**Background**

Fitters clamp hoses, rubber boots and cable shields with a flat stainless band that runs through a buckle. The band has to be drawn to a known tension, locked in the buckle and cut off. Often one hand is busy holding the work. We need a pistol-grip hand tool that tensions, locks and cuts this band. Expected volume is about 2,000 tools a year.

**Goals**

- One hand does the whole job: pull, lock and cut.
- The user sets the tension without tools, on at least six marked settings, from 80 N or less to 300 N or more. Squeezing harder must not pull the band beyond the setting.
- The tool must not cut before the set tension is reached.
- The band stays tight whenever the hand lets go, and can be freed at any time before the cut.
- Each full movement of the hand draws at least 5 mm of band.
- With 300 N in the band, the hand gives no more than 100 N at the middle of its hold.
- Locking and cutting take no more than 250 N there.

**Constraints**

- Band: stainless, 6.35 x 0.38 mm, often with a film of oil on it.
- Buckle: up to 9 mm wide. It is locked by denting the band into it and folding down its two outer lugs. The tail is cut off close to the buckle.
- Length along the grip no more than 220 mm, and width no more than 30 mm.
- Mass no more than 600 g.
- The tool hangs from a 2.5 mm cord when it is not in use.

**Design reasoning**

## What the band and the hand dictate

The band's section is 6.35 x 0.38 = 2.4 mm². Sheared all at once at about 600 MPa it takes 1.45 kN, so the knife is designed for 1.5 kN. Joint friction will shift the tension at which the tool gives way, so the scale runs from 67 to 356 N to keep 80 to 300 N inside it.

Three load cases follow:

- 356 N of band pull on either gripper.
- 1.5 kN at the knife.
- 250 N at mid-sleeve with the knife jammed. That point is 89 mm from the lever's pivot, so the lever carries 22 Nm.

## One lever for three jobs

| Choice | Taken | Weighed against it | Why that loses |
|---|---|---|---|
| Drawing the band | Rocking lever with a toothed gripper | Slotted winding spindle | 300 N on a 10 mm spindle needs 1.5 Nm from a crank, so a second hand |
| Limiting the tension | Bent knee held by a preloaded spring | The preloaded spring alone | It still climbs 28.6 N/mm after giving way: 103 N more over 3.6 mm |
| Place of the spring | Inside the grip | Beside the head | 12.8 mm head + 13 mm spring + two 2.9 mm walls = 31.6 mm, over the 30 mm limit |
| Cutting | Last part of the same squeeze | Second lever | The hand must change its hold |

From its drawn position the lever rests 20° open, pumps to 4° closed and cuts from there to 18°. Pushed 33° forward, it frees the band.

## Pulling and holding

The pull-up lever swings 11.3° with the band 36 mm from its pivot, which draws 36 x 0.197 = 7.1 mm. The hand moves 89 mm x 24° = 37 mm meanwhile, a ratio of 5.3 before friction.

One gripper pulls and a second, in the head, holds. Their teeth lie on a spiral that wedges at 13°, so 356 N of pull presses the band with 356 / tan 13° = 1.5 kN. Oily band needs sharp tips, so the teeth are milled after tumbling. The passage is 6.7 x 0.6 mm.

## A knee that gives way

Two tension arms float between three points: the hand lever's drive pin, the pull-up lever, and a tail on an 8 mm tension link. The link starts 42° out of line with the plunger. At the top mark the spring gives 338 N, and the knee resists sideways with 338 x tan 42° = 304 N. As the knee straightens this falls towards zero, although the spring is being compressed further. The band therefore cannot be pulled harder.

The spring has 2.5 mm wire, 13 mm outside diameter and 12 active coils. Straightening the knee at the top mark raises it to 440 N. That is 753 MPa, or 1,040 MPa with the curvature factor, which leaves little margin: the wire grade has to be chosen and its fatigue worked out before release.

A #10-24 screw moves the nut 1.06 mm a turn. Nine turns carry nine marks past a window in the left shell.

## No cut before the tension

During pumping a prop on the pull-up lever meets a step in the hand lever and bars the cut. Only when the knee has given way does the prop stay clear.

The drive pin then pushes a link and two cut-off levers, which slide the knife forward. Where the edge meets the band the ratio is about 13.4, so 1.5 kN takes 112 N before friction and springs. A punch 3 mm above the edge leads its corners by 0.15 mm and dents the band. The corners of the hollow edge fold the lugs, and the edge shears the tail with a gap of 0.1 mm.

With the knife jammed on the band, the link carries 22 Nm / 6.0 mm = 3.7 kN. Each pivot hole then sees 1.9 kN on 4.76 x 2.9 mm, about 140 MPa. That is too near the yield of cast aluminium for a hole that turns, so steel body plates carry the pivots.

## Pieces at 2,000 a year

| Pieces | Material | Process | What it asks of the shape |
|---|---|---|---|
| Shells | Aluminium A380 | Die cast, drilled, painted | Flat parting, draft of 2° outside and 4° inside |
| Head, pull-up lever, squeeze lever | 42CrMo4 | Investment cast, then machined | Open slots for slides, holes in line |
| Body plates, arms, links, cut-off levers | 42CrMo4 | Laser cut; fitting holes reamed or ground | Flat outlines |
| Tension plates | 16MnCr5 | Laser cut, tapped, hardened round the slot | Thread away from the slot |
| Plunger | 16MnCr5 | Turned, slotted, case hardened | Round steps, straight slots |
| Knife, blade | Tool steel O1 | Machined, hardened, ground | Stock on the ground faces |
| Grippers | Tool steel O1 | Laser cut, tumbled, teeth milled, hardened | Stock on the teeth |
| Head covers | Spring steel | Laser cut | One flat piece |
| Indicator | Stainless 304 | Laser cut, engraved, bent once | Hole clear of the bend |
| Tension block | Steel C45 | Laser cut, tapped | Plain plate |
| Tension cap | 11SMnPb30 | Turned, tapped | Flat for the set screw |
| Knob | Aluminium 6063-T6 | Fluted bar, turned, anodised | Straight flutes |
| Sleeve | TPE | Moulded | Tapered bore for the core |
| Springs | Spring steel | Coiled | Closed ends or hooks |

Bought parts are 13 dowels, a coiled pin, a grooved pin, 12 screws, the threaded stud and a 7 x 13 x 4.5 mm thrust bearing.

## Building it up from the left shell

1. Build the head with its gripper, knife, blade and cut-off levers. Build the pull-up lever with its gripper.
2. Fit plates and anchor pin to the left shell. Lay in a cover, an arm and the lever spring, then the pull-up lever and the head.
3. Lay in the adjuster, backed right off so that its spring is slack, then the second arm.
4. Slide in the squeeze lever; fit its drive pin, the pivots, the return spring and the second cover.
5. Close with the right shell. Fit knob and sleeve, and check the scale on a load cell.

## Check against the brief

| Target | Verdict |
|---|---|
| Band and buckle | Met: passage 6.7 x 0.6 mm, buckle recess 9.4 mm wide |
| 80 to 300 N, no over-pull | To be tested: estimated 64 to 363 N; friction may lift the bottom to 74 N or drop the top to 323 N |
| Six marks, no tools | Missed in part: a knob and nine marks, but these are identical and 1.2 mm apart in a 3 mm window. Numbers and a pointer must be added |
| No early cut | Missed in one case: the prop bars the cut while the knee is bent, but after a cut the lever must be pushed forward to bend it again, or the next squeeze cuts at any tension. Before release a pawl must be added that bars that squeeze until the knee is bent again |
| Holds between strokes | Missed in one case: a lever that is let fly can overshoot its sprung rest and jolt a lightly loaded band free. Before release a thumb catch must be added that stops it at 20° until the user wants the band freed; the rest is to be tested, also on oily band and on rigid joints, which can go slack |
| Frees at any time | To be tested at full tension: lever fully forward lifts both grippers |
| 5 mm a stroke | Met: 7.1 mm, about 6.4 mm after bite and slip-back |
| 100 N at 300 N of pull | To be tested: estimated 77 to 83 N |
| 250 N to lock and cut | To be tested: estimated 155 to 190 N |
| Lock and clean cut | To be tested; the blade's edge lies 1.0 mm from the buckle's ledge |
| 220 mm, 30 mm, 600 g | Met: 198 mm, 26 mm, 530 g |
| 2.5 mm cord | Met: the eye passes 3.2 mm |
| One hand | To be tested with small hands, as the reach is about 105 mm; if they fail, the lever must rest closer to the grip |
| 2,000 a year | Not costed |

The model still lacks both the pawl and the thumb catch. For the pawl it has to be worked out how it feels whether the knee is bent, and where it bars the lever without hindering the pumping or the cut at the set tension, when the knee is straight too. For the catch it has to be worked out where it fits within the thumb's reach and the 30 mm, and how it takes the blow of a lever that is let fly.

Trade-offs, some of them still open:

- At rest the hand spans about 105 mm over grip and sleeve, which is wide for a small hand. Short strokes still work.
- At the 356 N mark, dry joints may push the hand force to about 117 N. The joints must stay greased.
- The holding gripper lets back an estimated 0.1 to 0.2 mm of band, which costs tension on rigid work. As 300 N stretches 100 mm of band by only 0.06 mm, a rigid joint can go slack. This is unsolved: the gripper must slip less, or the buyer be asked whether such joints occur.
- The finger spur lies in the path of the band's tail and turns it aside.
- At the closed stop the knife's edge is 0.7 mm past the blade's. Play and flexing may use nearly all of that under full load. They have to be worked out, and the stop moved if the edge falls short.
- With the knife jammed at 250 N, the cut-off link and levers come close to yield. A hand can squeeze harder, so they must be made stronger.
- Grippers with dull teeth must be replaced.

design.py (build123d, millimetres) builds the pieces and their assembly, and ends with product, the parts list, where each made piece names the folder of its shop programs. Its other words: bodies: what moves as one, the first standing still; joins: how the copies of a body hold; joints: a tree, each at 0 in the pose drawn; stops: copies that meet at the end of a range; loops: pins that close a linkage; couples: gears, screws, belts and cables; followers: pushed along until they touch; springs: their two ends; order: each copy with the way it comes from, and how far; show: about six seconds of the product at work; stands: false if it is held, hung or bolted down; set: formed after fitting; along: threaded on before the wire is fixed; pushed: stays until it is moved on; yearly: how many are made in a year; spec: the ratings, loads, sizes and flows of such a product. Part 1 of 2:

FILE: design.py
"""Pistol-grip tool that tensions, locks and cuts 1/4 in stainless band."""
import functools
from math import acos, atan2, cos, degrees, exp, radians, sin, sqrt, tan

from build123d import *


# Two layouts share one origin, the screw of the tension plate, and z across the tool.
# Grip layout: x along the tension spring. Nose layout: x along the knife, the band runs down y.
GRIP_SLOPE, NOSE_ANGLE, HEIGHT = 59.5, 50, 122.7
NOSE = Rot(Z=-NOSE_ANGLE)
FLIP = Rot(X=180)


def turned(point, angle, origin=(0, 0)):
    """A corner (x, y) or (x, y, radius), turned by angle and measured from origin."""
    c, s = cos(radians(angle)), sin(radians(angle))
    return (origin[0] + point[0] * c - point[1] * s, origin[1] + point[0] * s + point[1] * c, *point[2:])


def in_grip(point):
    return turned(point, -NOSE_ANGLE)


def swung(point, angle, pivot):
    """A corner, turned by angle about pivot."""
    return turned((point[0] - pivot[0], point[1] - pivot[1], *point[2:]), angle, pivot)


def heading(a, b):
    return degrees(atan2(b[1] - a[1], b[0] - a[0]))


def span(a, b):
    return Vector(b[0] - a[0], b[1] - a[1]).length


# Standard parts: inch dowels with their running and tight holes, #6-32 and #10-24 UNC threads. Screws get thread locker, joints grease.
PIN_S, RUN_S, TIGHT_S = 3.175, 3.2, 3.16
PIN_M, RUN_M, TIGHT_M = 3.969, 4, 3.95
PIN_L, RUN_L = 4.763, 4.8
SLOT_S = 3.4  # laser-cut slots for the small dowel
SCREW_D, SCREW_PITCH, SCREW_HOLE = 3.5, 25.4 / 32, 3.7
SINK_D, SINK_ANGLE, GRIP_SINK_D = 6.6, 82, 8
ROD_D, ROD_PITCH, ROD_LENGTH = 4.83, 25.4 / 24, 50.8
ROOT_R = 0.5  # inside corners of the knife

# Shells (grip layout); the heights count from the parting
INSIDE, SIDE, BOSS_TOP, CHANNEL_FLOOR = 6.4, 9.3, 13, 6.9
DRAFT_OUT, DRAFT_IN = 2, 4
BUTT, BUTT_WALL, GRIP_FRONT, TOP = -120.5, -116.5, -12.2, 40.7
THROAT, CHIN, CHEEK = (-21, GRIP_FRONT), (28, -33.6), (44.8, -18.6)
BROW, CROWN = in_grip((21.9, TOP)), in_grip((9.8, TOP))
SHELL = [(BUTT, GRIP_FRONT), THROAT, CHIN, CHEEK, in_grip((21.9, 38.7)), BROW, CROWN,
         (-40.8, 33.5, 9), (-36, 6.9, 4), (-81, 27.4, 80), (BUTT, 9.1)]
BACK_ROUND, FRONT_ROUND, BUTT_ROUND = 4, 2.5, 1.2
EYE = [(BUTT + 0.4, -11), (BUTT + 0.4, -19.2, 0.8), (-115.5, -19.2, 1.5), (-110.5, -12.6, 8), (-103, -11)]
EYE_HOLE = [(-118.4, -13.2, 0.8), (-118.4, -17.4, 0.8), (-116.2, -17.4, 0.8), (-113, -13.2, 0.8)]
EYE_HALF = 2.5
GROOVES, GROOVE_FIRST, GROOVE_PITCH, GROOVE_SLANT, GROOVE_R, GROOVE_DEPTH = 6, -50.3, 10.85, 25, 1.8, 0.9
LABEL_AT, LABEL_SIZE, LABEL_SLANT, LABEL_DEPTH = (2.7, 14.6), (59.5, 7.4), -9.5, 0.6
GRIP_SCREW = (-82.7, 11.1)
ROOM = [(60, -45), (60, 21.7), in_grip((21.9, 37.7, 1.2)), (35.8, 15.9, 2), (-36.8, 29.7, 6), (-33.6, 11.2, 2), (-39.5, 6), (-30, 0),
        (-30, -9.4, 1.2), (-20.5, -9.4, 2), (-10.5, -12.4, 1), (-10.5, -14.85, 1), (-20, -15.55), (-20, -45)]
GRIP_CORES = [[(-56, 9.2, 1.2), (-78.8, 9.2, 1.5), (-78.8, 16.4, 1.5), (-67, 15.4, 20), (-56, 12.4, 1.2)],
              [(-86.6, 9.6, 1.5), (-103, 10.4, 1.2), (-103, 13.2, 1.2), (-96, 15.2, 20), (-86.6, 16.2, 1.5)]]
CHANNEL_HALF, BLOCK_ROOM_HALF = 6.9, 8.2
POST, POST_D, POST_Z, POST_FLOOR = (-28, 23), 6.4, 4.4, 7.3  # bosses for the dowel that anchors two springs and lines up the shells
WINDOW_X, WINDOW_SIZE = -66.6, (5.5, 3)

# Boss, body plate and pivots (nose layout)
BOSS = [(6.3, 13.6, 4), (16.7, 23.6, 5), (27.8, 13.6, 3), (27.8, 4.7, 3), (14.8, -10.3, 3), (5.6, -9.1, 2)]
BOSS_FOOT = 2
PLATE_Z, PLATE_T, PLATE_PLAY = 6.6, 3.5, 0.2
BOSS_SCREWS = [(15.4, 12.4), (12.1, -3.8)]
HEAD_SCREWS = [(20.8, 31.6), (29.8, 21.8)]
LEVER_PIVOT, DRIVE_PIN, PULL_PIVOT, ARM_PIVOT = (23, 11), (16.4, 9.1), (11, 2), (3.7, -3.6)
CRANK_PIVOT, LINK_PIN = (30, 28.5), (24.2, 28.7)
# The squeeze lever pumps from -REST to PUMP and cuts from there to CLOSE; pushed forward from -REST to -OPEN, it lifts both grippers
OPEN, REST, PUMP, CLOSE, PULL = 33, 20, 4, 18, 11.3  # PULL is the pull-up lever's swing

# Head, blade and knife (nose layout); the passage takes band of 6.35 x 0.38
HEAD_BOTTOM, HEAD_TOP, NOSE_FRONT, KNIFE_Y, LEDGE = 12.8, 41.3, 52.6, 34.5, 34.6
BAND_X, BAND_GAP, BAND_SLOT, CUT_Y = 46, 0.6, 6.7, 33.6
BLADE_X = BAND_X + BAND_GAP
BUCKLE_W, BUCKLE_DEPTH = 9.4, 0.5  # the buckle stands on the ledge, in a recess of the head's face
NOSE_SLOPE = (NOSE_FRONT, 27.4, 6)
HEAD = [(29.5, HEAD_BOTTOM, 1), (NOSE_FRONT, HEAD_BOTTOM), NOSE_SLOPE, (48.6, LEDGE), (BAND_X, LEDGE), (BAND_X, 39), (43, HEAD_TOP, 2), (22.4, HEAD_TOP),
        (22.4, 37, 0.8), (17.4, 37, 1), (17.4, 28.5, 2), (25.8, 25.5, 2), (25.8, 18.5, 2)]
COVER_T, COVER_BACK = 0.5, 26.3
COVER = [(COVER_BACK, 17.8, 1), (34.4, 17.8, 1), (43.3, 34, 2), (42.6, 38.2, 2.5), (COVER_BACK, 38.2, 0.5)]
COVER_SEAT = [(22, 10), (30.4, 10), (43.9, LEDGE), (48, LEDGE), (48, 45), (COVER_BACK - 0.3, 45), (COVER_BACK - 0.3, 29), (22, 24)]
CRANK_ROOM, CRANK_SLOT = [(10, 18.6), (37.2, 18.6), (37.2, 39, 1), (10, 39)], 5.4
BLADE_PINS = [(50, 17.4), (50, 26)]
BLADE_T, BLADE_HOLES, BLADE_PIN_D = 6.6, (RUN_S, 3.25), 3.23  # the pins are drawn as driven in; the grooved one grips only the head
KNIFE_BORE, KNIFE_BORE_END, KNIFE_D = 8, 32.5, 7.96
KNIFE_PIN, KNIFE_TIP, KNIFE_BACK, KNIFE_AHEAD, KNIFE_SLOT_W = (30.4, KNIFE_Y), 45.5, 3.4, 2.4, 3.3
KNIFE_BODY, KNIFE_TAIL, KNIFE_STEP, SHEAR_GAP = 8, 18, 3.5, 0.1
KNIFE_FLAT = CUT_Y + SHEAR_GAP - KNIFE_Y
# The knife's punch leads and dents the band into the buckle. Then the corners of its hollow edge turn down two outer locks, and it shears
PUNCH_Z, PUNCH_TIP, PUNCH_LEAD, KNIFE_SWEEP = 2.2, 0.5, 0.15, 0.15  # punch and edge have flanks of 45 degrees
LINK_T, CRANK_T, CRANK_Z = 2, 1.5, 1.05
# The cut-off levers' toes lift the holding gripper. The lever spring pulls on a tail, and is in line with their pivot near REST
TOE, CRANK_STUD = turned((8.3, 0), -79, CRANK_PIVOT), turned((17, 0), 192, CRANK_PIVOT)
CRANK = [turned((1.4, 1.3, 1.2), -79, TOE), turned((-3.4, 1.3, 1.5), -79, TOE), (34.4, 27.2, 3.2), (33.9, 38.4, 3.2), (27.3, 38.4, 3), (23.4, 32.6, 6),
         (9.9, 27.2, 2.6), (11.3, 21.3, 2.6), (22, 24.9, 8), (26.8, 24.4, 2), turned((1.2, -1.3, 1.2), -79, TOE)]
LINK = [(-3.2, -3.3, 3.2), (1.8, -3.3, 1.5), (5.6, 0.7, 4), (13, -2.2, 4), (19.5, -2.9, 2.5), (24, -2.9, 2.8), (24, 3.6, 2.8), (7, 13.2, 9),
        (-3.2, 3, 4)]  # bowed round the lever's pivot

# Grippers, drawn round the pivot as they lie on the band. Their teeth stand on a spiral, so that any of them wedges at
# BITE_ANGLE; without band they turn on by BITE. The toes push the holding gripper's horn, and its foot the pulling gripper's top
GRIPPER_T, GRIPPER_SLOT, GRIPPER_REACH, GRIPPER_BACK, HORN_BACK = 4, 4.5, 7.5, 3.8, 5.6
BITE_ANGLE, TOOTH_R, TOOTH_STEP, LIFT = 13, 7.3, 7, 28
HORN_ANGLE, GRIPPER_TOP, GRIPPER_FOOT = 141, 4.15, -7
SPIRAL = [(TOOTH_R * exp(radians(i * TOOTH_STEP) * tan(radians(BITE_ANGLE))), BITE_ANGLE + i * TOOTH_STEP) for i in range(-1, 4)]
BITE = min(below - degrees(acos(GRIPPER_REACH / radius)) for radius, below in SPIRAL if radius > GRIPPER_REACH)
SEAT, SEAT_TILT, POCKET_D, POCKET_DEPTH = (-0.6, -4.6), -8, 3.2, 8
ANVIL_X = BLADE_X + 0.4
HOLD_PIVOT, DRAG_PIVOT = (BLADE_X - GRIPPER_REACH, 19.5), (ANVIL_X - GRIPPER_REACH, 8)

# Pull-up lever (nose layout). While it pulls, its prop sinks behind a step in the squeeze lever's fork, ends the stroke and bars the cut.
TIP_HALF, BODY_HALF, TAIL_HALF, TIP_FRONT = 6.2, 4, 1.5, 53
PROP, PROP_FACE, PROP_OVERLAP = (26.1, -6.4), 65, 2.6  # its corner, and its face square to the line from the pivot
PULL_TIP = [(43.4, HEAD_BOTTOM), (43.4, 5.6), (45.2, 2.2), (TIP_FRONT, 7, 0.6), (TIP_FRONT, HEAD_BOTTOM)]
PULL_BODY = [(31.5, HEAD_BOTTOM, 1), (18.5, PROP[1], 0.8), (*PROP, 0.5), turned((7.7, 0, 3), PROP_FACE, PROP), (42.7, 0.6, 2), PULL_TIP[2],
             (46, 6), (46, HEAD_BOTTOM)]
PULL_TAIL = [(31, 7.2), (25.5, 7.2, 2), (21.8, 1.6, 4), (15.1, 1.6, 3), (13.4, 6, 3.4), (5, 6, 3), (-0.7, 2, 3), (-0.5, -8.2, 4), (12, -8, 10),
             (18.5, PROP[1], 10), (24, PROP[1])]
PULL_HORN, HORN_LOW = [(8, 3), (1.5, 21.5, 2.5), (-4.9, 21.5, 2), (-4.9, 17.1, 2), (-1.2, 17.1, 1.2), (-0.2, -1)], -0.6  # the lever spring passes below
STUD, STUD_D, STUD_TOP = (-2.8, 19.3), 3.2, 6  # takes the return spring, which the shell keeps on it
BAND_WINDOW = 2.2

# Squeeze lever (nose layout) and its sleeve, which lies along x of SHANK_PLACE. The horn's hollow front turns the band's tail aside
LEVER_HALF, FORK_HALF, WEB_HALF = 6.1, 4.3, 1.5
SHANK_AT, SHANK_ANGLE, SHANK_W, SHANK_LENGTH, SHANK_TAPER = (13.9, -33.8), -109.5, 6.2, 85, 0.5
SHANK_PLACE = Location(SHANK_AT, SHANK_ANGLE)
SHANK_BACK, SHANK_FRONT = (turned((0, side * SHANK_W / 2), SHANK_ANGLE, SHANK_AT) for side in (-1, 1))
STOP_EDGE = [swung((x, HEAD_BOTTOM, 1.5), -OPEN, LEVER_PIVOT) for x in (40, 28)]
LEVER = [SHANK_FRONT, turned((-35, SHANK_W / 2, 3), SHANK_ANGLE, SHANK_AT), (37.1, -37.9, 0.8), (42.1, -36.5, 0.8), (35, -11.7, 22), *STOP_EDGE,
         (27.5, 16.2, 4.5), (17.5, 16.2, 5), (11, 8.6, 3.8), (18.6, 1.6, 3), (11.8, -12.8, 2),
         turned((-12.5, -SHANK_W / 2, 4), SHANK_ANGLE, SHANK_AT), SHANK_BACK]
WEB = [(17.3, -33), (19.2, -32.5), (28, -26, 11), (36.5, -32.8), (32, -9.2), (25, -9.2)]
STEP_FOOT = swung(PROP, -PULL, PULL_PIVOT)
STEP = [turned((-2, 0, 1.5), -PULL, STEP_FOOT), (*STEP_FOOT, 0.4), turned((PROP_OVERLAP, 0, 0.5), PROP_FACE - PULL, STEP_FOOT)]
FORK = [(5, -19.5), (20, -12.4, 5), *(swung(corner, PUMP, LEVER_PIVOT) for corner in STEP), (30.5, -7.3, 8), (45, -15.5), (45, 25), (5, 25)]
BARBS, BARB_HEIGHT, BARB_LENGTH, SLEEVE_GRIP = (62, 74), 0.5, 4, 0.2  # the sleeve's bore is SLEEVE_GRIP a side under the shank
SLEEVE_W, SLEEVE_H, SLEEVE_LENGTH, SLEEVE_TIP, SLEEVE_ROUND = 10.6, 16, 88, 5, 3.5

# Tension arms, round their pivot with x along the fork. Their tail and the tension link make a bent knee against the plunger, and
# on it they swing the pull-up lever. At the set tension the knee straightens, and the squeeze goes on to the cut. That leaves it
# just over centre on the shell's wall, as drawn
ARM_T, ARM_Z, ARM_TAIL, ARM_ANGLE, TOGGLE_LENGTH, TOGGLE_W = 2.5, 1.6, (-33.8, 3.3), 50.2, 8, 6.2
ARM_PLACE = NOSE * Location(ARM_PIVOT, ARM_ANGLE)
KNEE = turned(ARM_TAIL, ARM_ANGLE - NOSE_ANGLE, in_grip(ARM_PIVOT))
ARM_STOP = ARM_TAIL[1] - KNEE[1] - CHANNEL_HALF + (ARM_Z + ARM_T) * tan(radians(DRAFT_IN))
ARM_BACK = span(ARM_PIVOT, DRIVE_PIN) * sin(radians(heading(ARM_PIVOT, DRIVE_PIN) - ARM_ANGLE)) - RUN_M / 2  # the fork's play frees the lever to cut and to open
ARM = [(-37, ARM_STOP, 2.5), (-28.5, ARM_STOP, 6), (0, -5.4, 10), (10, -8.6, 5), (20, -6.2, 1), (20, ARM_BACK), (14.8, ARM_BACK, 1.8), (14.8, PIN_M / 2, 1.8),
       (20.8, PIN_M / 2), (20.8, 5, 1), (11, 7.4, 8), (-37, 6.4, 3.1)]
ARM_WINDOW, ARM_WINDOW_SIZE = (9.1, -1.15), (8.2, 5.4)

# Tension setting (grip layout), all on the x axis
GUIDE_T, GUIDE_HALF, GUIDE_END = 2.5, 6.35, -43.1  # the plunger's flange stops on the plates' ends
GUIDE = [(3.4, -3, 1), (3.4, 3, 1), (-1, GUIDE_HALF, 2), (GUIDE_END, GUIDE_HALF, 0.5), (GUIDE_END, -GUIDE_HALF, 0.5), (-1, -GUIDE_HALF, 2)]
PLUNGER_D, PLUNGER_FLANGE, PLUNGER_END, SPIGOT_D, SPIGOT_LENGTH = 13.4, -4.5, -6.5, 7.4, 4  # from the plunger's pin
CLEVIS_D, CLEVIS_END, CLEVIS_ROOT, NOTCH_D = 8.4, 1.5, -3.6, 4  # its notches push on the link's pin, which runs in the plates' slots
PLUNGER_X, PLUNGER_REST = KNEE[0] - sqrt(TOGGLE_LENGTH ** 2 - KNEE[1] ** 2), GUIDE_END - PLUNGER_FLANGE
BEARING_D, BEARING_BORE, BEARING_T = 13, 7, 4.5
CAP_D, FLANGE_D, FLANGE_T, CAP_LENGTH, CAP_THREAD, ROD_IN = 6.95, 12, 3, 24, 7.7, 6
CAP_X = BUTT_WALL + BEARING_T + FLANGE_T
BLOCK_SIZE, TURNS, SCALE_TURNS = (13, 15.2, 5), 12, 9  # the scale reads 67 to 356 N; below it the spring goes slack for assembly
ADJUST, SCALE = TURNS * ROD_PITCH, SCALE_TURNS * ROD_PITCH
BLOCK_X = CAP_X + ADJUST - SCALE / 2 + BLOCK_SIZE[2]  # front face, at the middle tick
STRIP_T, STRIP_W, STRIP_LENGTH, STRIP_LEG, STRIP_Z, STRIP_HOLE, TICKS = 0.5, 11, 37, 6.2, 7.05, 5.2, 9
LANE_HALF, LANE_FLOOR = 6.4, 7.3
KNOB_D, KNOB_LENGTH, KNOB_X, COLLAR_D, COLLAR_LENGTH, KNOB_CHAMFER = 17.2, 17.2, BUTT - 0.4, 16, 2.2, 0.6
FLUTES, FLUTE_DEPTH, SET_SCREW_AT, SET_SCREW_TURN = 42, 0.45, 5.5, -20
KNOB_BORE_DEPTH, CAP_FLAT = 13, 3

# Springs: wire, outer diameter, active coils, free length. They are drawn as tubes, those that pull right over their hooks
TENSION_SPRING, GRIPPER_SPRING = (2.5, 13, 12, 57.5), (0.4, 3, 9, 11)
RETURN_SPRING, LEVER_SPRING = (0.9, 6, 25, 34), (0.8, 5, 42, 46)
SPRING_FROM, SPRING_TO = BLOCK_X + STRIP_T, PLUNGER_X + PLUNGER_END
HOOK = 2  # from a pin's axis to the back of the hook on it


def hooked(stud, z):
    """The ends of a spring from the anchor pin to a stud."""
    way = heading(POST, in_grip(stud))
    return Vector(*turned((-HOOK, 0), way, POST), z), Vector(*turned((HOOK, 0), way, in_grip(stud)), z)


RETURN_ENDS, LEVER_ENDS = hooked(STUD, 3.1), hooked(CRANK_STUD, -3.7)
RETURN_LENGTH, LEVER_SPRING_LENGTH = ((b - a).length for a, b in (RETURN_ENDS, LEVER_ENDS))


def outline(corners):
    """A face through corners (x, y), or (x, y, radius) where they are rounded."""
    with BuildSketch() as face:
        Polygon(*[corner[:2] for corner in corners], align=None)
        for x, y, *radius in corners:
            if radius:
                fillet(face.vertices().sort_by_distance((x, y, 0))[0], radius[0])
    return face.sketch


def prism(corners, z0, z1, taper=0, edge=0):
    """The outline from z0 to z1, with draft and a rounded top edge."""
    with BuildPart() as part:
        with BuildSketch(Plane.XY.offset(z0)):
            add(outline(corners))
        extrude(amount=z1 - z0)
        if taper:
            draft(part.faces().filter_by(Axis.Z, reverse=True), Plane.XY.offset(z0), taper)
        if edge:
            fillet(part.edges().group_by(Axis.Z)[-1], edge)
    return part.part


def slab(corners, half, edge=0):
    """The outline to each side of the middle plane, with chamfered edges."""
    with BuildPart() as part:
        add(prism(corners, -half, half))
        if edge:
            chamfer(part.edges().group_by(Axis.Z)[0] + part.edges().group_by(Axis.Z)[-1], edge)
    return part.part


def bevel(a, b, width, top, low):
    """What a long chamfer takes from the edge a to b; the metal lies to its left."""
    along = Vector(b[0] - a[0], b[1] - a[1]).normalized()
    with BuildPart() as part:
        with BuildSketch(Plane(Vector(*a[:2]) - along * 8, x_dir=(-along.Y, along.X, 0), z_dir=along)):
            Polygon((2 * width, 2 * top - low), (-width, 2 * top - low), (-width, 2 * low - top), align=None)
        extrude(amount=span(a, b) + 16)
    return part.part


def holes(points, diameter):
    """Cutters for holes right through, along z."""
    return [Pos(*point) * Solid.make_cylinder(diameter / 2, 40, Plane.XY.offset(-20)) for point in points]


def countersink(point, z, diameter=SINK_D):
    depth = (diameter - SCREW_HOLE) / 2 / tan(radians(SINK_ANGLE / 2))
    return Solid.make_cone(SCREW_HOLE / 2, diameter / 2, depth, Plane((*point, z - depth)))


def along_x(x, y=0):
    """A plane whose z runs along x."""
    return Plane((x, y, 0), x_dir=(0, 1, 0), z_dir=(1, 0, 0))


def spring_seat(pivot):
    """The plane of a gripper's heel, with z down the spring's pocket."""
    return Plane((pivot[0] + SEAT[0], pivot[1] + SEAT[1], 0), x_dir=(0, 0, 1), z_dir=(*turned((-1, 0), SEAT_TILT), 0))


def rectangle(x0, x1, y0, y1, radius=None):
    return [(x, y, radius) if radius else (x, y) for x, y in ((x0, y0), (x1, y0), (x1, y1), (x0, y1))]

@functools.cache
def shell_room():
    """All that is hollow in a shell."""
    lean = CHANNEL_FLOOR * tan(radians(DRAFT_IN))
    block_stop = CAP_X + ADJUST + BLOCK_SIZE[2] + lean
    channel = [(BUTT_WALL, -BLOCK_ROOM_HALF), (block_stop, -BLOCK_ROOM_HALF), (block_stop, -CHANNEL_HALF), (4.4, -CHANNEL_HALF),
               (4.4, CHANNEL_HALF), (block_stop, CHANNEL_HALF), (block_stop, BLOCK_ROOM_HALF), (BUTT_WALL, BLOCK_ROOM_HALF)]
    with BuildPart() as room:
        add(prism(ROOM, 0, INSIDE, DRAFT_IN, 0.5))
        add(Solid.make_cone(POST_D / 2, POST_D / 2 + 0.4, INSIDE - POST_Z, Plane((*POST, POST_Z))), mode=Mode.SUBTRACT)
        add(prism(channel, 0, CHANNEL_FLOOR, DRAFT_IN, 0.5))
        add(prism(rectangle(GUIDE_END - 1, 4.4, -CHANNEL_HALF, CHANNEL_HALF), 0, CHANNEL_FLOOR, DRAFT_IN))
        for core in GRIP_CORES:
            add(prism(core, 0, 5.8, DRAFT_IN, 0.6))
        with BuildSketch(Plane.XY.offset(INSIDE - 0.1)):
            add(NOSE * outline(BOSS))
            offset(amount=0.4)
        extrude(amount=PLATE_Z + PLATE_T - INSIDE + 0.1, taper=DRAFT_IN)
        fillet(room.edges().group_by(Axis.Z)[-1], 0.5)
        with BuildSketch(along_x(BUTT - 5)):
            Circle(BEARING_BORE / 2 + 0.1)
        extrude(amount=10)
        with BuildSketch(along_x(BUTT_WALL)):
            Circle(BEARING_D / 2 + 0.1)
        extrude(amount=2)
    return room.part

@functools.cache
def shell_blank():
    """What both shells have in common, lying as the right one."""
    with BuildPart() as shell:
        add(prism(SHELL, 0, SIDE, DRAFT_OUT))
        rim = shell.edges().group_by(Axis.Z)[-1]
        fillet([e for e in rim if e.center().Y > 5 and BUTT + 2 < e.center().X < 30], BACK_ROUND)
        fillet(shell.edges().group_by(Axis.Z)[-1].sort_by_distance((-70, GRIP_FRONT, SIDE))[0], FRONT_ROUND)
        fillet(shell.faces().sort_by(Axis.X)[0].edges().filter_by(lambda e: e.center().Z > 0.1), BUTT_ROUND)
        add([bevel(CHIN, CHEEK, 2.5, SIDE, 7.5), bevel(CHEEK, SHELL[4], 3.8, SIDE, 7.5), bevel(BROW, CROWN, 5.2, SIDE, 6.3)], mode=Mode.SUBTRACT)
        with BuildSketch(Plane.XY.offset(SIDE)):
            add(NOSE * outline(BOSS))
            offset(amount=BOSS_FOOT)
        extrude(amount=BOSS_TOP - SIDE, taper=degrees(atan2(BOSS_FOOT, BOSS_TOP - SIDE)))
        add(prism(EYE, 0, EYE_HALF, DRAFT_OUT))
        with BuildSketch(Plane.XY.offset(EYE_HALF)):
            add(outline(EYE_HOLE))
        extrude(amount=-EYE_HALF, taper=DRAFT_IN, mode=Mode.SUBTRACT)
        with Locations(*[(GROOVE_FIRST - i * GROOVE_PITCH, 0, SIDE + GROOVE_R - GROOVE_DEPTH) for i in range(GROOVES)]):
            Cylinder(GROOVE_R, 46, rotation=(90, GROOVE_SLANT, 0), mode=Mode.SUBTRACT)
        add(shell_room(), mode=Mode.SUBTRACT)
    return shell.part


def shell_screws():
    """The holes and countersinks that both shells have."""
    sunk = [(in_grip(point), BOSS_TOP) for point in BOSS_SCREWS] + [((0, 0), SIDE)]
    return holes([point for point, _ in sunk] + [in_grip(point) for point in HEAD_SCREWS], SCREW_HOLE) + [countersink(*s) for s in sunk]


def anchor_seat():
    """The right shell's cored hole for the anchor pin."""
    return Solid.make_cone(PIN_S / 2 + 0.2, PIN_S / 2 + 0.02, POST_FLOOR - POST_Z, Plane((*POST, POST_Z)))


def right_casting():
    with BuildPart() as shell:
        add(shell_blank())
        add(anchor_seat(), mode=Mode.SUBTRACT)
        with BuildSketch(Plane.XY.offset(SIDE)):
            with Locations(LABEL_AT):
                RectangleRounded(*LABEL_SIZE, 2.2, rotation=LABEL_SLANT)
        extrude(amount=-LABEL_DEPTH, taper=15, mode=Mode.SUBTRACT)
    return shell.part


def make_right_shell():
    with BuildPart() as shell:
        add(right_casting())
        add([*shell_screws(), *holes([GRIP_SCREW], SCREW_HOLE), countersink(GRIP_SCREW, SIDE, GRIP_SINK_D)], mode=Mode.SUBTRACT)
    return shell.part


def strip_lane():
    """Where the indicator slides in the left shell, clear of the tension spring."""
    lane = rectangle(CAP_X + BLOCK_SIZE[2] - 1.5, BLOCK_X + SCALE / 2 + STRIP_LENGTH + 1.5, -LANE_HALF, LANE_HALF)
    return prism(lane, 0, LANE_FLOOR, DRAFT_IN, 0.3).mirror(Plane.XY)


def left_casting():
    with BuildPart() as shell:
        add(mirror(shell_blank(), Plane.XY, mode=Mode.PRIVATE))
        add(strip_lane(), mode=Mode.SUBTRACT)
        with BuildSketch(Plane.XY.offset(-SIDE)):
            with Locations((WINDOW_X, 0)):
                SlotOverall(*WINDOW_SIZE, rotation=90)
        extrude(amount=SIDE - INSIDE, taper=DRAFT_IN, mode=Mode.SUBTRACT)
    return shell.part


def make_left_shell():
    with BuildPart() as shell:
        add(left_casting())
        add([cutter.mirror(Plane.XY) for cutter in shell_screws()] + holes([GRIP_SCREW], SCREW_D) + holes([POST], TIGHT_S), mode=Mode.SUBTRACT)
    return shell.part


def make_body_plate():
    with BuildPart() as plate:
        with BuildSketch():
            add(outline(BOSS))
            offset(amount=-PLATE_PLAY)
        extrude(amount=PLATE_T)
        add(holes([LEVER_PIVOT, PULL_PIVOT], RUN_L) + holes(BOSS_SCREWS, SCREW_D), mode=Mode.SUBTRACT)
    return plate.part


def make_tension_plate():
    with BuildPart() as plate:
        with BuildSketch():
            add(outline(GUIDE))
            Circle(SCREW_D / 2, mode=Mode.SUBTRACT)
            with Locations((GUIDE_END, 0)):
                SlotCenterToCenter(1 - 2 * PLUNGER_FLANGE, SLOT_S, mode=Mode.SUBTRACT)
        extrude(amount=GUIDE_T)
    return plate.part


def gripper_room(pivot, front, above=6, below=12):
    """The slot for a gripper, which is deeper behind its horn."""
    corners = [(-GRIPPER_BACK, -below), (front - pivot[0], -below), (front - pivot[0], above), (-HORN_BACK, above), (-HORN_BACK, 1.5), (-GRIPPER_BACK, -0.5)]
    return slab([turned(corner, 0, pivot) for corner in corners], GRIPPER_SLOT / 2)


def buckle_seat(front=60):
    return slab(rectangle(BAND_X - BUCKLE_DEPTH, front, LEDGE, 45), BUCKLE_W / 2)


def head_casting():
    with BuildPart() as head:
        add(slab(HEAD, INSIDE))
        add([prism(COVER_SEAT, INSIDE - COVER_T, INSIDE), prism(COVER_SEAT, -INSIDE, COVER_T - INSIDE)], mode=Mode.SUBTRACT)
        brow = bevel((50, HEAD_TOP), (20, HEAD_TOP), 3.9, INSIDE, 4.8)
        add([brow, brow.mirror(Plane.XY), slab(CRANK_ROOM, CRANK_SLOT / 2), gripper_room(HOLD_PIVOT, 60), buckle_seat()], mode=Mode.SUBTRACT)
        add(slab(rectangle(BAND_X + 0.5, 60, 0, 45), BAND_SLOT / 2 - 0.5), mode=Mode.SUBTRACT)
    return head.part


KNIFE_SLOT = (KNIFE_PIN[0] - KNIFE_BACK, KNIFE_PIN[0] + KNIFE_AHEAD)


def make_head():
    with BuildPart() as head:
        add(head_casting())
        add(slab(rectangle(BAND_X, 60, 0, 45), BAND_SLOT / 2), mode=Mode.SUBTRACT)
        with BuildSketch():
            with Locations((sum(KNIFE_SLOT) / 2, KNIFE_Y)):
                SlotCenterToCenter(KNIFE_BACK + KNIFE_AHEAD, KNIFE_SLOT_W)
        extrude(amount=INSIDE, both=True, mode=Mode.SUBTRACT)
        with BuildSketch(along_x(KNIFE_BORE_END, KNIFE_Y)):
            Circle(KNIFE_BORE / 2)
        extrude(amount=25, mode=Mode.SUBTRACT)
        with BuildSketch(spring_seat(HOLD_PIVOT)):
            Circle(POCKET_D / 2)
        extrude(amount=POCKET_DEPTH, mode=Mode.SUBTRACT)
        add(holes([CRANK_PIVOT, HOLD_PIVOT], TIGHT_S) + holes(BLADE_PINS, RUN_S) + holes(HEAD_SCREWS, SCREW_D), mode=Mode.SUBTRACT)
    return head.part


def make_head_cover():
    with BuildPart() as cover:
        add(prism(COVER, 0, COVER_T))
        add(holes(HEAD_SCREWS[1:], SCREW_HOLE), mode=Mode.SUBTRACT)
    return cover.part


BLADE = [(BLADE_X, HEAD_BOTTOM), (NOSE_FRONT, HEAD_BOTTOM), NOSE_SLOPE, (49.4, CUT_Y - 0.45), (BLADE_X, CUT_Y)]


def make_blade():
    with BuildPart() as blade:
        add(slab(BLADE, BLADE_T / 2))
        for at, size in zip(BLADE_PINS, BLADE_HOLES):
            add(holes([at], size), mode=Mode.SUBTRACT)
    return blade.part


def edge_x(y):
    """How far the knife's edge lies behind the punch's tip."""
    return -PUNCH_LEAD - KNIFE_SWEEP * (1 - abs(y) / (BLADE_T / 2))


def make_knife():
    """Along x with the punch's tip at 0; the flat that passes over the blade looks down."""
    with BuildPart() as knife:
        for y in (-5, 0, 5):
            with BuildSketch(Plane.XZ.offset(-y)):
                Polygon((edge_x(y), KNIFE_FLAT), (edge_x(y) - 6, KNIFE_FLAT + 6), (-8, KNIFE_FLAT + 6), (-8, KNIFE_FLAT), align=None)
        loft(ruled=True)
        add(Solid.make_cone(PUNCH_TIP / 2 + 6, PUNCH_TIP / 2, 6, along_x(-6).shift_origin((-6, 0, PUNCH_Z))))
        add(prism(rectangle(-KNIFE_TAIL, -KNIFE_STEP / 2, -5, 5), -5, KNIFE_FLAT + 0.5))
        add(prism(rectangle(-KNIFE_TAIL, -KNIFE_STEP, -5, 5), -5, 5))
        with BuildSketch(along_x(-KNIFE_TAIL)):
            Circle(KNIFE_D / 2)
        extrude(amount=KNIFE_TAIL + 1, mode=Mode.INTERSECT)
        add([prism(rectangle(-20, -KNIFE_BODY, side * LINK_T / 2, side * 5, ROOT_R), -5, 5) for side in (1, -1)], mode=Mode.SUBTRACT)
        add(prism(rectangle(-KNIFE_STEP, 1, -5, 5), -5, KNIFE_FLAT, edge=ROOT_R), mode=Mode.SUBTRACT)
        with Locations(Plane.XZ), Locations((KNIFE_PIN[0] - KNIFE_TIP, 0)):
            Hole(TIGHT_S / 2)
    return knife.part


def make_cut_off_lever():
    with BuildPart() as lever:
        with BuildSketch():
            add(outline(CRANK))
            with Locations(Location(KNIFE_PIN, heading(CRANK_PIVOT, KNIFE_PIN))), Locations((0.3, 0)):
                SlotCenterToCenter(0.8, SLOT_S, mode=Mode.SUBTRACT)
        extrude(amount=CRANK_T)
        add(holes([CRANK_PIVOT, LINK_PIN], RUN_S) + holes([CRANK_STUD], TIGHT_S), mode=Mode.SUBTRACT)
    return lever.part


LINK_EYE = (span(DRIVE_PIN, LINK_PIN), 0)


def make_cut_off_link():
    with BuildPart() as link:
        add(prism(LINK, 0, LINK_T))
        add(holes([(0, 0)], RUN_M) + holes([LINK_EYE], TIGHT_S), mode=Mode.SUBTRACT)
    return link.part


TIPS = [turned((radius, 0), -below) for radius, below in SPIRAL]
ROOTS = [((ax + bx - ay + by) / 2, (ay + by - ax + bx) / 2) for (ax, ay), (bx, by) in zip(TIPS, TIPS[1:])]  # of right-angled grooves
HEEL = [turned(turned((0, y), SEAT_TILT, SEAT), -BITE) for y in (1.8, -1.6)]
GRIPPER_BODY = [(5.3, GRIPPER_TOP, 1), (-3.9, GRIPPER_TOP, 0.4), turned((5.7, 0, 0.4), HORN_ANGLE), turned((2.9, 0, 0.5), HORN_ANGLE), (-3.1, 0.2, 2),
                (-3, -2, 1.5), HEEL[0], (*HEEL[1], 0.4), (3.2, -6.4, 1), (4.1, GRIPPER_FOOT, 0.9), (5.7, GRIPPER_FOOT, 0.9)]


def make_gripper():
    with BuildPart() as gripper:
        with BuildSketch():
            add(outline(GRIPPER_BODY + sorted(TIPS + ROOTS, key=lambda point: point[1])))
            Circle(RUN_S / 2, mode=Mode.SUBTRACT)
        extrude(amount=GRIPPER_T)
    return gripper.part


def pull_up_casting():
    with BuildPart() as lever:
        add([slab(PULL_TIP, TIP_HALF, 0.5), slab(PULL_BODY, BODY_HALF), slab(PULL_TAIL, TAIL_HALF), prism(PULL_HORN, HORN_LOW, TAIL_HALF)])
        with BuildSketch():
            with Locations(STUD):
                Circle(STUD_D / 2)
        extrude(amount=STUD_TOP)
        add(gripper_room(DRAG_PIVOT, ANVIL_X - 0.15), mode=Mode.SUBTRACT)
    return lever.part


def make_pull_up_lever():
    with BuildPart() as lever:
        add(pull_up_casting())
        add(slab(rectangle(ANVIL_X - BAND_WINDOW, ANVIL_X, -5, 15), BAND_SLOT / 2), mode=Mode.SUBTRACT)
        with BuildSketch(spring_seat(DRAG_PIVOT)):
            Circle(POCKET_D / 2)
        extrude(amount=POCKET_DEPTH, mode=Mode.SUBTRACT)
        add(holes([PULL_PIVOT], RUN_L) + holes([ARM_PIVOT], TIGHT_M) + holes([DRAG_PIVOT], TIGHT_S), mode=Mode.SUBTRACT)
    return lever.part


def make_tension_arm():
    with BuildPart() as arm:
        with BuildSketch():
            add(outline(ARM))
            with Locations(ARM_WINDOW):
                SlotOverall(*ARM_WINDOW_SIZE, rotation=90, mode=Mode.SUBTRACT)
        extrude(amount=ARM_T)
        add(holes([(0, 0)], RUN_M) + holes([ARM_TAIL], RUN_S), mode=Mode.SUBTRACT)
    return arm.part


def make_tension_link():
    """The plunger's pin is at 0, the knee on x."""
    with BuildPart() as link:
        with BuildSketch():
            with Locations((TOGGLE_LENGTH / 2, 0)):
                SlotCenterToCenter(TOGGLE_LENGTH, TOGGLE_W)
        extrude(amount=2 * TAIL_HALF)
        add(holes([(0, 0), (TOGGLE_LENGTH, 0)], TIGHT_S), mode=Mode.SUBTRACT)
    return link.part


def shank(under=0):
    """The lever's tapered end, along x."""
    with BuildPart() as part:
        with BuildSketch(along_x(0)):
            RectangleRounded(SHANK_W - 2 * under, 2 * (LEVER_HALF - under), 1.5 - under)
        extrude(amount=SHANK_LENGTH, taper=SHANK_TAPER)
    return part.part


def barb(x):
    """A ring on the shank that keeps the sleeve on."""
    proud = BARB_HEIGHT - x * tan(radians(SHANK_TAPER))
    with BuildPart() as part:
        with BuildSketch(along_x(x)):
            RectangleRounded(SHANK_W + 2 * proud, 2 * (LEVER_HALF + proud), 1.5 + proud)
        extrude(amount=BARB_LENGTH, taper=10)
    return part.part

def lever_casting():
    with BuildPart() as lever:
        add(slab(LEVER, LEVER_HALF))
        rims = lever.edges().group_by(Axis.Z)[0] + lever.edges().group_by(Axis.Z)[-1]
        fillet(rims, 0.6)
        add([slab(WEB, WEB_HALF), SHANK_PLACE * shank(), SHANK_PLACE * Pos(-0.5, 0) * Box(1, SHANK_W - 1, 2 * LEVER_HALF - 1, mode=Mode.PRIVATE)])
        add([SHANK_PLACE * barb(x) for x in BARBS])
        add(slab(FORK, FORK_HALF), mode=Mode.SUBTRACT)
    return lever.part


def make_squeeze_lever():
    with BuildPart() as lever:
        add(lever_casting())
        add(holes([LEVER_PIVOT], RUN_L) + holes([DRIVE_PIN], RUN_M), mode=Mode.SUBTRACT)
    return lever.part


def make_sleeve():
    with BuildPart() as sleeve:
        with BuildSketch() as side:
            Rectangle(SLEEVE_LENGTH, SLEEVE_W, align=(Align.MIN, Align.CENTER))
            fillet(side.vertices().group_by(Axis.X)[-1], SLEEVE_TIP)
        extrude(amount=SLEEVE_H / 2, both=True)
        fillet(sleeve.edges().filter_by(lambda e: e.center().X > 1 and abs(e.center().Z) > SLEEVE_H / 4), SLEEVE_ROUND)
        add(shank(SLEEVE_GRIP), mode=Mode.SUBTRACT)
    return sleeve.part


NOTCH_X = (NOTCH_D - PIN_S) / 2


def make_plunger():
    """Along x, with its pin at 0."""
    steps = [(PLUNGER_END - SPIGOT_LENGTH, PLUNGER_END, SPIGOT_D), (PLUNGER_END, PLUNGER_FLANGE, PLUNGER_D), (PLUNGER_FLANGE, CLEVIS_END, CLEVIS_D)]
    with BuildPart() as plunger:
        for start, end, diameter in steps:
            with BuildSketch(along_x(start)):
                Circle(diameter / 2)
            extrude(amount=end - start)
        add([slab(rectangle(CLEVIS_ROOT, 10, -8, 8), ARM_Z), slab(rectangle(NOTCH_X, 10, -NOTCH_D / 2, NOTCH_D / 2), 8), *holes([(NOTCH_X, 0)], NOTCH_D)], mode=Mode.SUBTRACT)
    return plunger.part


BLOCK = rectangle(-BLOCK_SIZE[1] / 2, BLOCK_SIZE[1] / 2, -BLOCK_SIZE[0] / 2, BLOCK_SIZE[0] / 2, 1)

def make_tension_block():
    with BuildPart() as block:
        add(prism(BLOCK, 0, BLOCK_SIZE[2]))
        Hole(ROD_D / 2)
    return block.part


TICK_X = [WINDOW_X - BLOCK_X + SCALE * (i / (TICKS - 1) - 0.5) for i in range(TICKS)]
TICK_LENGTH = 6


def make_indicator():
    """Its leg stands at x = 0 on the block; the ticks look down."""
    with BuildPart() as strip:
        with BuildSketch(Plane.XZ):
            add(outline([(0, STRIP_LEG), (0, -STRIP_Z, 2 * STRIP_T), (STRIP_LENGTH, -STRIP_Z), (STRIP_LENGTH, STRIP_T - STRIP_Z),
                         (STRIP_T, STRIP_T - STRIP_Z, STRIP_T), (STRIP_T, STRIP_LEG)]))
        extrude(amount=STRIP_W / 2, both=True)
        with Locations(along_x(STRIP_T)):
            Hole(STRIP_HOLE / 2, depth=1)
        with Locations(*[(x, 0, -STRIP_Z) for x in TICK_X]):
            Box(0.25, TICK_LENGTH, 0.4, mode=Mode.SUBTRACT)
    return strip.part


CAP_FLAT_Z = KNOB_X - SET_SCREW_AT - CAP_X


def make_tension_cap():
    """The flange's face is at z = 0, the shank below it."""
    with BuildPart() as cap:
        with BuildSketch(Plane.XZ):
            add(outline([(0, -CAP_THREAD - 3), (0, -CAP_LENGTH), (CAP_D / 2 - 0.4, -CAP_LENGTH), (CAP_D / 2, 0.4 - CAP_LENGTH), (CAP_D / 2, -FLANGE_T),
                         (FLANGE_D / 2, -FLANGE_T), (FLANGE_D / 2, 0), (ROD_D / 2, 0), (ROD_D / 2, -CAP_THREAD), (1.9, -CAP_THREAD), (1.9, -CAP_THREAD - 3)]))
        revolve(axis=Axis.Z)
        with Locations((CAP_FLAT + 1, 0, CAP_FLAT_Z)):
            Box(2, 6, 5, mode=Mode.SUBTRACT)
    return cap.part


KNOB_SECTION = [turned((KNOB_D / 2 - depth, 0), (i + share) * 360 / FLUTES) for i in range(FLUTES) for share, depth in ((-0.15, 0), (0.15, 0), (0.5, FLUTE_DEPTH))]


def make_knob():
    """The face toward the butt is at z = 0."""
    with BuildPart() as knob:
        add(prism(KNOB_SECTION, COLLAR_LENGTH - KNOB_LENGTH, 0))
        Cylinder(COLLAR_D / 2, KNOB_LENGTH, align=(Align.CENTER, Align.CENTER, Align.MAX))
        chamfer(knob.edges().sort_by(Axis.Z)[0], KNOB_CHAMFER)
        Hole(BEARING_BORE / 2, depth=KNOB_BORE_DEPTH)
        with BuildSketch(Plane.YZ):
            with Locations((0, -SET_SCREW_AT)):
                Circle(SCREW_D / 2)
        extrude(amount=KNOB_D, mode=Mode.SUBTRACT)
    return knob.part


def make_tube(outer, bore, length):
    with BuildPart() as tube:
        with BuildSketch():
            Circle(outer / 2)
            Circle(bore / 2, mode=Mode.SUBTRACT)
        extrude(amount=length)
    return tube.part


def make_spring(sizes, length):
    return make_tube(sizes[1], sizes[1] - 2 * sizes[0], length)


def make_tension_spring():
    return make_spring(TENSION_SPRING, SPRING_TO - SPRING_FROM)


def make_gripper_spring():
    return make_spring(GRIPPER_SPRING, POCKET_DEPTH)


def make_return_spring():
    return make_spring(RETURN_SPRING, RETURN_LENGTH)


def make_lever_spring():
    return make_spring(LEVER_SPRING, LEVER_SPRING_LENGTH)


def make_pin(diameter, length, bore=0):
    with BuildPart() as pin:
        Cylinder(diameter / 2, length)
        chamfer(pin.edges().filter_by(GeomType.CIRCLE), 0.2)
        if bore:
            Hole(bore / 2)
    return pin.part


def make_sunk_screw(length):
    """#6-32 with an 82 degree head, whose top is at z = 0."""
    rim, cone = SINK_D / 2 - 0.15, tan(radians(SINK_ANGLE / 2))
    with BuildPart() as screw:
        with BuildSketch(Plane.XZ):
            Polygon((0, 0), (0, -length), (SCREW_D / 2, -length), (SCREW_D / 2, (SCREW_D - SINK_D) / 2 / cone), (rim, -0.15 / cone), (rim, 0), align=None)
        revolve(axis=Axis.Z)
        for plane in (Plane.XZ, Plane.YZ):
            with BuildSketch(plane):
                Polygon((-1.9, 0), (-0.5, -1.9), (0.5, -1.9), (1.9, 0), align=None)
            extrude(amount=0.45, both=True, mode=Mode.SUBTRACT)
        Cone(0.5, 1.2, 1.9, align=(Align.CENTER, Align.CENTER, Align.MAX), mode=Mode.SUBTRACT)
    return screw.part


def make_socket_screw(length, head_d, head_h, key):
    """#6-32 cap screw, or set screw if the head is no wider than the thread; the shank lies below z = 0."""
    with BuildPart() as screw:
        Cylinder(SCREW_D / 2, length, align=(Align.CENTER, Align.CENTER, Align.MAX))
        Cylinder(head_d / 2, head_h, align=(Align.CENTER, Align.CENTER, Align.MIN))
        chamfer(screw.edges().sort_by(Axis.Z)[-1], 0.3)
        with BuildSketch(Plane.XY.offset(head_h)):
            RegularPolygon(key / 2, 6, major_radius=False)
        extrude(amount=-2, mode=Mode.SUBTRACT)
    return screw.part


GRIP = Location(Plane((0, 0, HEIGHT), x_dir=(cos(radians(GRIP_SLOPE)), 0, sin(radians(GRIP_SLOPE))), z_dir=(0, -1, 0)))
FRONT = GRIP * NOSE
GRIP_SCREW_Z = SIDE - (GRIP_SINK_D - SINK_D) / 2 / tan(radians(SINK_ANGLE / 2))
RETURN_PLACE, LEVER_SPRING_PLACE = (Plane(a, x_dir=(0, 0, 1), z_dir=b - a).location for a, b in (RETURN_ENDS, LEVER_ENDS))
KNOB_PLACE = GRIP * Rot(X=SET_SCREW_TURN)

if __name__ == "__main__":
    body_plate, tension_plate, cover = make_body_plate(), make_tension_plate(), make_head_cover()
    crank, arm, gripper, gripper_spring = make_cut_off_lever(), make_tension_arm(), make_gripper(), make_gripper_spring()
    boss_screw, plate_screw = make_sunk_screw(6.35), make_sunk_screw(4.76)
    cap_screw, pivot_pin = make_socket_screw(6.35, 5.6, 3.5, 2.78), make_pin(PIN_L, 19.05)
    stub_pin, short_pin, knife_pin, long_pin = (make_pin(PIN_S, length) for length in (4.76, 7.94, 11.1, 12.7))
    sides = (Location(), FLIP)
    assembly = Compound(children=[
        GRIP * make_left_shell(),  # Left shell-1
        GRIP * make_right_shell(),  # Right shell-1
        *[FRONT * Pos(Z=z) * body_plate for z in (PLATE_Z, -PLATE_Z - PLATE_T)],  # Body plate
        *[GRIP * Pos(Z=z) * tension_plate for z in (CHANNEL_FLOOR - GUIDE_T, -CHANNEL_FLOOR)],  # Tension plate
        *[FRONT * Pos(*at) * side * Pos(Z=BOSS_TOP) * boss_screw for side in sides for at in BOSS_SCREWS],  # Boss screw
        *[GRIP * side * Pos(Z=SIDE) * plate_screw for side in sides],  # Plate screw
        *[FRONT * Pos(*HEAD_SCREWS[0]) * side * Pos(Z=SIDE) * cap_screw for side in sides],  # Rear cap screw
        *[FRONT * Pos(*HEAD_SCREWS[1]) * side * Pos(Z=SIDE) * cap_screw for side in sides],  # Front cap screw
        GRIP * Pos(*GRIP_SCREW, GRIP_SCREW_Z) * make_sunk_screw(15.9),  # Grip screw-1
        FRONT * make_head(),  # Head-1
        *[FRONT * Pos(Z=z) * cover for z in (INSIDE - COVER_T, -INSIDE)],  # Head cover
        FRONT * make_blade(),  # Blade-1
        FRONT * Pos(*BLADE_PINS[0]) * make_pin(BLADE_PIN_D, 12.7, 1.8),  # Coiled pin-1
        FRONT * Pos(*BLADE_PINS[1]) * make_pin(BLADE_PIN_D, 12.7),  # Grooved pin-1
        FRONT * Pos(KNIFE_TIP, KNIFE_Y) * Rot(X=-90) * make_knife(),  # Knife-1
        *[FRONT * Pos(*at) * knife_pin for at in (KNIFE_PIN, CRANK_PIVOT)],  # Knife pin
        *[FRONT * Pos(Z=z) * crank for z in (CRANK_Z, -CRANK_Z - CRANK_T)],  # Cut-off lever
        FRONT * Pos(*LINK_PIN) * stub_pin,  # Link pin-1
        FRONT * Pos(*CRANK_STUD, -CRANK_Z - 4.76 / 2) * stub_pin,  # Spring pin-1
        FRONT * Location(DRIVE_PIN, heading(DRIVE_PIN, LINK_PIN)) * Pos(Z=-LINK_T / 2) * make_cut_off_link(),  # Cut-off link-1
        *[FRONT * Location(at, BITE) * Pos(Z=-GRIPPER_T / 2) * gripper for at in (HOLD_PIVOT, DRAG_PIVOT)],  # Gripper
        *[FRONT * spring_seat(at).location * gripper_spring for at in (HOLD_PIVOT, DRAG_PIVOT)],  # Gripper spring
        FRONT * Pos(*HOLD_PIVOT) * long_pin,  # Holding pin-1
        FRONT * Pos(*DRAG_PIVOT) * short_pin,  # Pulling pin-1
        FRONT * make_pull_up_lever(),  # Pull-up lever-1
        *[GRIP * ARM_PLACE * Pos(Z=z) * arm for z in (ARM_Z, -ARM_Z - ARM_T)],  # Tension arm
        FRONT * Pos(*ARM_PIVOT) * make_pin(PIN_M, 7.94),  # Arm pin-1
        GRIP * Location((PLUNGER_X, 0), heading((PLUNGER_X, 0), KNEE)) * Pos(Z=-TAIL_HALF) * make_tension_link(),  # Tension link-1
        GRIP * Pos(*KNEE) * short_pin,  # Knee pin-1
        FRONT * make_squeeze_lever(),  # Squeeze lever-1
        FRONT * SHANK_PLACE * make_sleeve(),  # Sleeve-1
        *[FRONT * Pos(*at) * pivot_pin for at in (LEVER_PIVOT, PULL_PIVOT)],  # Pivot pin
        FRONT * Pos(*DRIVE_PIN) * make_pin(PIN_M, 12.7),  # Drive pin-1
        GRIP * RETURN_PLACE * make_return_spring(),  # Return spring-1
        GRIP * LEVER_SPRING_PLACE * make_lever_spring(),  # Lever spring-1
        GRIP * Pos(*POST, -1.1) * make_pin(PIN_S, 15.9),  # Anchor pin-1
        GRIP * Pos(PLUNGER_X, 0) * make_plunger(),  # Plunger-1
        GRIP * Pos(PLUNGER_X, 0) * long_pin,  # Plunger pin-1
        GRIP * along_x(SPRING_FROM).location * make_tension_spring(),  # Tension spring-1
        GRIP * Pos(BLOCK_X, 0) * make_indicator(),  # Indicator-1
        GRIP * along_x(BLOCK_X - BLOCK_SIZE[2]).location * make_tension_block(),  # Tension block-1
        GRIP * along_x(CAP_X - ROD_IN + ROD_LENGTH / 2).location * make_pin(ROD_D, ROD_LENGTH),  # Adjusting screw-1
        KNOB_PLACE * along_x(CAP_X).location * make_tension_cap(),  # Tension cap-1
        GRIP * along_x(BUTT_WALL).location * make_tube(BEARING_D, BEARING_BORE + 0.2, BEARING_T - 1.3),  # Bearing housing washer-1
        GRIP * along_x(BUTT_WALL + BEARING_T - 1.3).location * make_tube(BEARING_D - 0.2, BEARING_BORE, 1.3),  # Bearing shaft washer-1
        KNOB_PLACE * along_x(KNOB_X).location * make_knob(),  # Knob-1
        KNOB_PLACE * Pos(KNOB_X - SET_SCREW_AT, CAP_FLAT + 5.35) * Rot(X=-90) * make_socket_screw(5.35, SCREW_D, 1, 1.59),  # Set screw-1
    ])


def world(point, layout=FRONT):
    return list((layout * Pos(*point)).position)


def way(x, y, z=0, layout=FRONT):
    return list((layout * Pos(x, y, z)).position - layout.position)


def made(folder, material, finish):
    return {"folder": folder, "material": material, "finish": finish}


def dowel(size):
    return {"bought": f"hardened dowel pin {size} in", "material": "hardened steel", "finish": "steel"}


def screw(name, top, tip, d=SCREW_D, pitch=SCREW_PITCH):
    return {"bought": name, "material": "alloy steel", "finish": "blackened steel",
            "threads": [{"male": True, "d": d, "pitch": pitch, "from": [0, 0, top], "to": [0, 0, tip]}]}


def hinge(name, on, moves, at, **more):
    """Positive is clockwise, seen from the right side."""
    return {"name": name, "type": "hinge", "on": on, "moves": moves, "at": world(at), "axis": ACROSS, **more}


def put(copy, direction, travel=30):
    return {"put": copy if isinstance(copy, list) else [copy], "from": direction, "travel": travel}


ACROSS, RIGHT, LEFT = [0, 1, 0], [0, -1, 0], [0, 1, 0]
AHEAD, ASTERN = way(1, 0, layout=GRIP), way(-1, 0, layout=GRIP)
POCKET_MOUTH = way(*turned((1, 0), SEAT_TILT))
BLACK, PHOSPHATED = "#151818 paint", "dark grey steel"
ALLOY, TOOL_STEEL, CASE_STEEL, TURNING_STEEL = "alloy steel 42CrMo4", "tool steel O1", "case-hardening steel 16MnCr5", "free-cutting steel 11SMnPb30"
BEARING = {"bought": "thrust ball bearing F7-13M, 7 x 13 x 4.5", "material": "bearing steel", "finish": "steel"}

product = {
    "name": "Band tensioning and cutting tool",
    "yearly": 2000,
    "stands": False,
    "pieces": {
        "Left shell": made("left_shell", "aluminium A380", BLACK),
        "Right shell": made("right_shell", "aluminium A380", BLACK),
        "Body plate": made("body_plate", ALLOY, "blackened steel"),
        "Tension plate": made("tension_plate", CASE_STEEL, "blackened steel"),
        "Head": made("head", ALLOY, PHOSPHATED),
        "Head cover": made("head_cover", "spring steel", "#46453f steel"),
        "Blade": made("blade", TOOL_STEEL, "blackened steel"),
        "Knife": made("knife", TOOL_STEEL, "blackened steel"),
        "Cut-off lever": made("cut_off_lever", ALLOY, "blackened steel"),
        "Cut-off link": made("cut_off_link", ALLOY, "blackened steel"),
        "Gripper": made("gripper", TOOL_STEEL, "blackened steel"),
        "Pull-up lever": made("pull_up_lever", ALLOY, PHOSPHATED),
        "Tension arm": made("tension_arm", ALLOY, "blackened steel"),
        "Tension link": made("tension_link", ALLOY, "blackened steel"),
        "Squeeze lever": made("squeeze_lever", ALLOY, BLACK),
        "Sleeve": made("sleeve", "TPE", "black rubber"),
        "Plunger": made("plunger", CASE_STEEL, "blackened steel"),
        "Indicator": made("indicator", "stainless steel 304", "steel"),
        "Tension block": made("tension_block", "steel C45", "blackened steel"),
        "Tension cap": made("tension_cap", TURNING_STEEL, "blackened steel"),
        "Knob": made("knob", "aluminium 6063-T6", "black anodise"),
        "Tension spring": made("tension_spring", "spring steel", "steel"),
        "Return spring": made("return_spring", "spring steel", "steel"),
        "Lever spring": made("lever_spring", "spring steel", "steel"),
        "Gripper spring": made("gripper_spring", "spring steel", "steel"),
        "Boss screw": screw("countersunk cross-recess screw #6-32 x 1/4", -1.8, -6.35),
        "Plate screw": screw("countersunk cross-recess screw #6-32 x 3/16", -1.8, -4.76),
        "Grip screw": screw("countersunk cross-recess screw #6-32 x 5/8", -1.8, -15.9),
        "Rear cap screw": screw("socket cap screw #6-32 x 1/4", 0, -6.35),
        "Front cap screw": screw("socket cap screw #6-32 x 1/4", 0, -6.35),
        "Set screw": screw("socket set screw #6-32 x 1/4", 1, -5.35),
        "Adjusting screw": screw("threaded stud #10-24 x 2", ROD_LENGTH / 2, -ROD_LENGTH / 2, ROD_D, ROD_PITCH),
        "Coiled pin": {"bought": "coiled spring pin 1/8 x 1/2 in", "material": "spring steel", "finish": "steel"},
        "Grooved pin": {"bought": "grooved pin 1/8 x 1/2 in, heat-treated alloy steel", "material": "alloy steel", "finish": "zinc steel"},
        "Knife pin": dowel("1/8 x 7/16"), "Link pin": dowel("1/8 x 3/16"), "Holding pin": dowel("1/8 x 1/2"), "Pulling pin": dowel("1/8 x 5/16"),
        "Arm pin": dowel("5/32 x 5/16"), "Drive pin": dowel("5/32 x 1/2"), "Plunger pin": dowel("1/8 x 1/2"), "Pivot pin": dowel("3/16 x 3/4"),
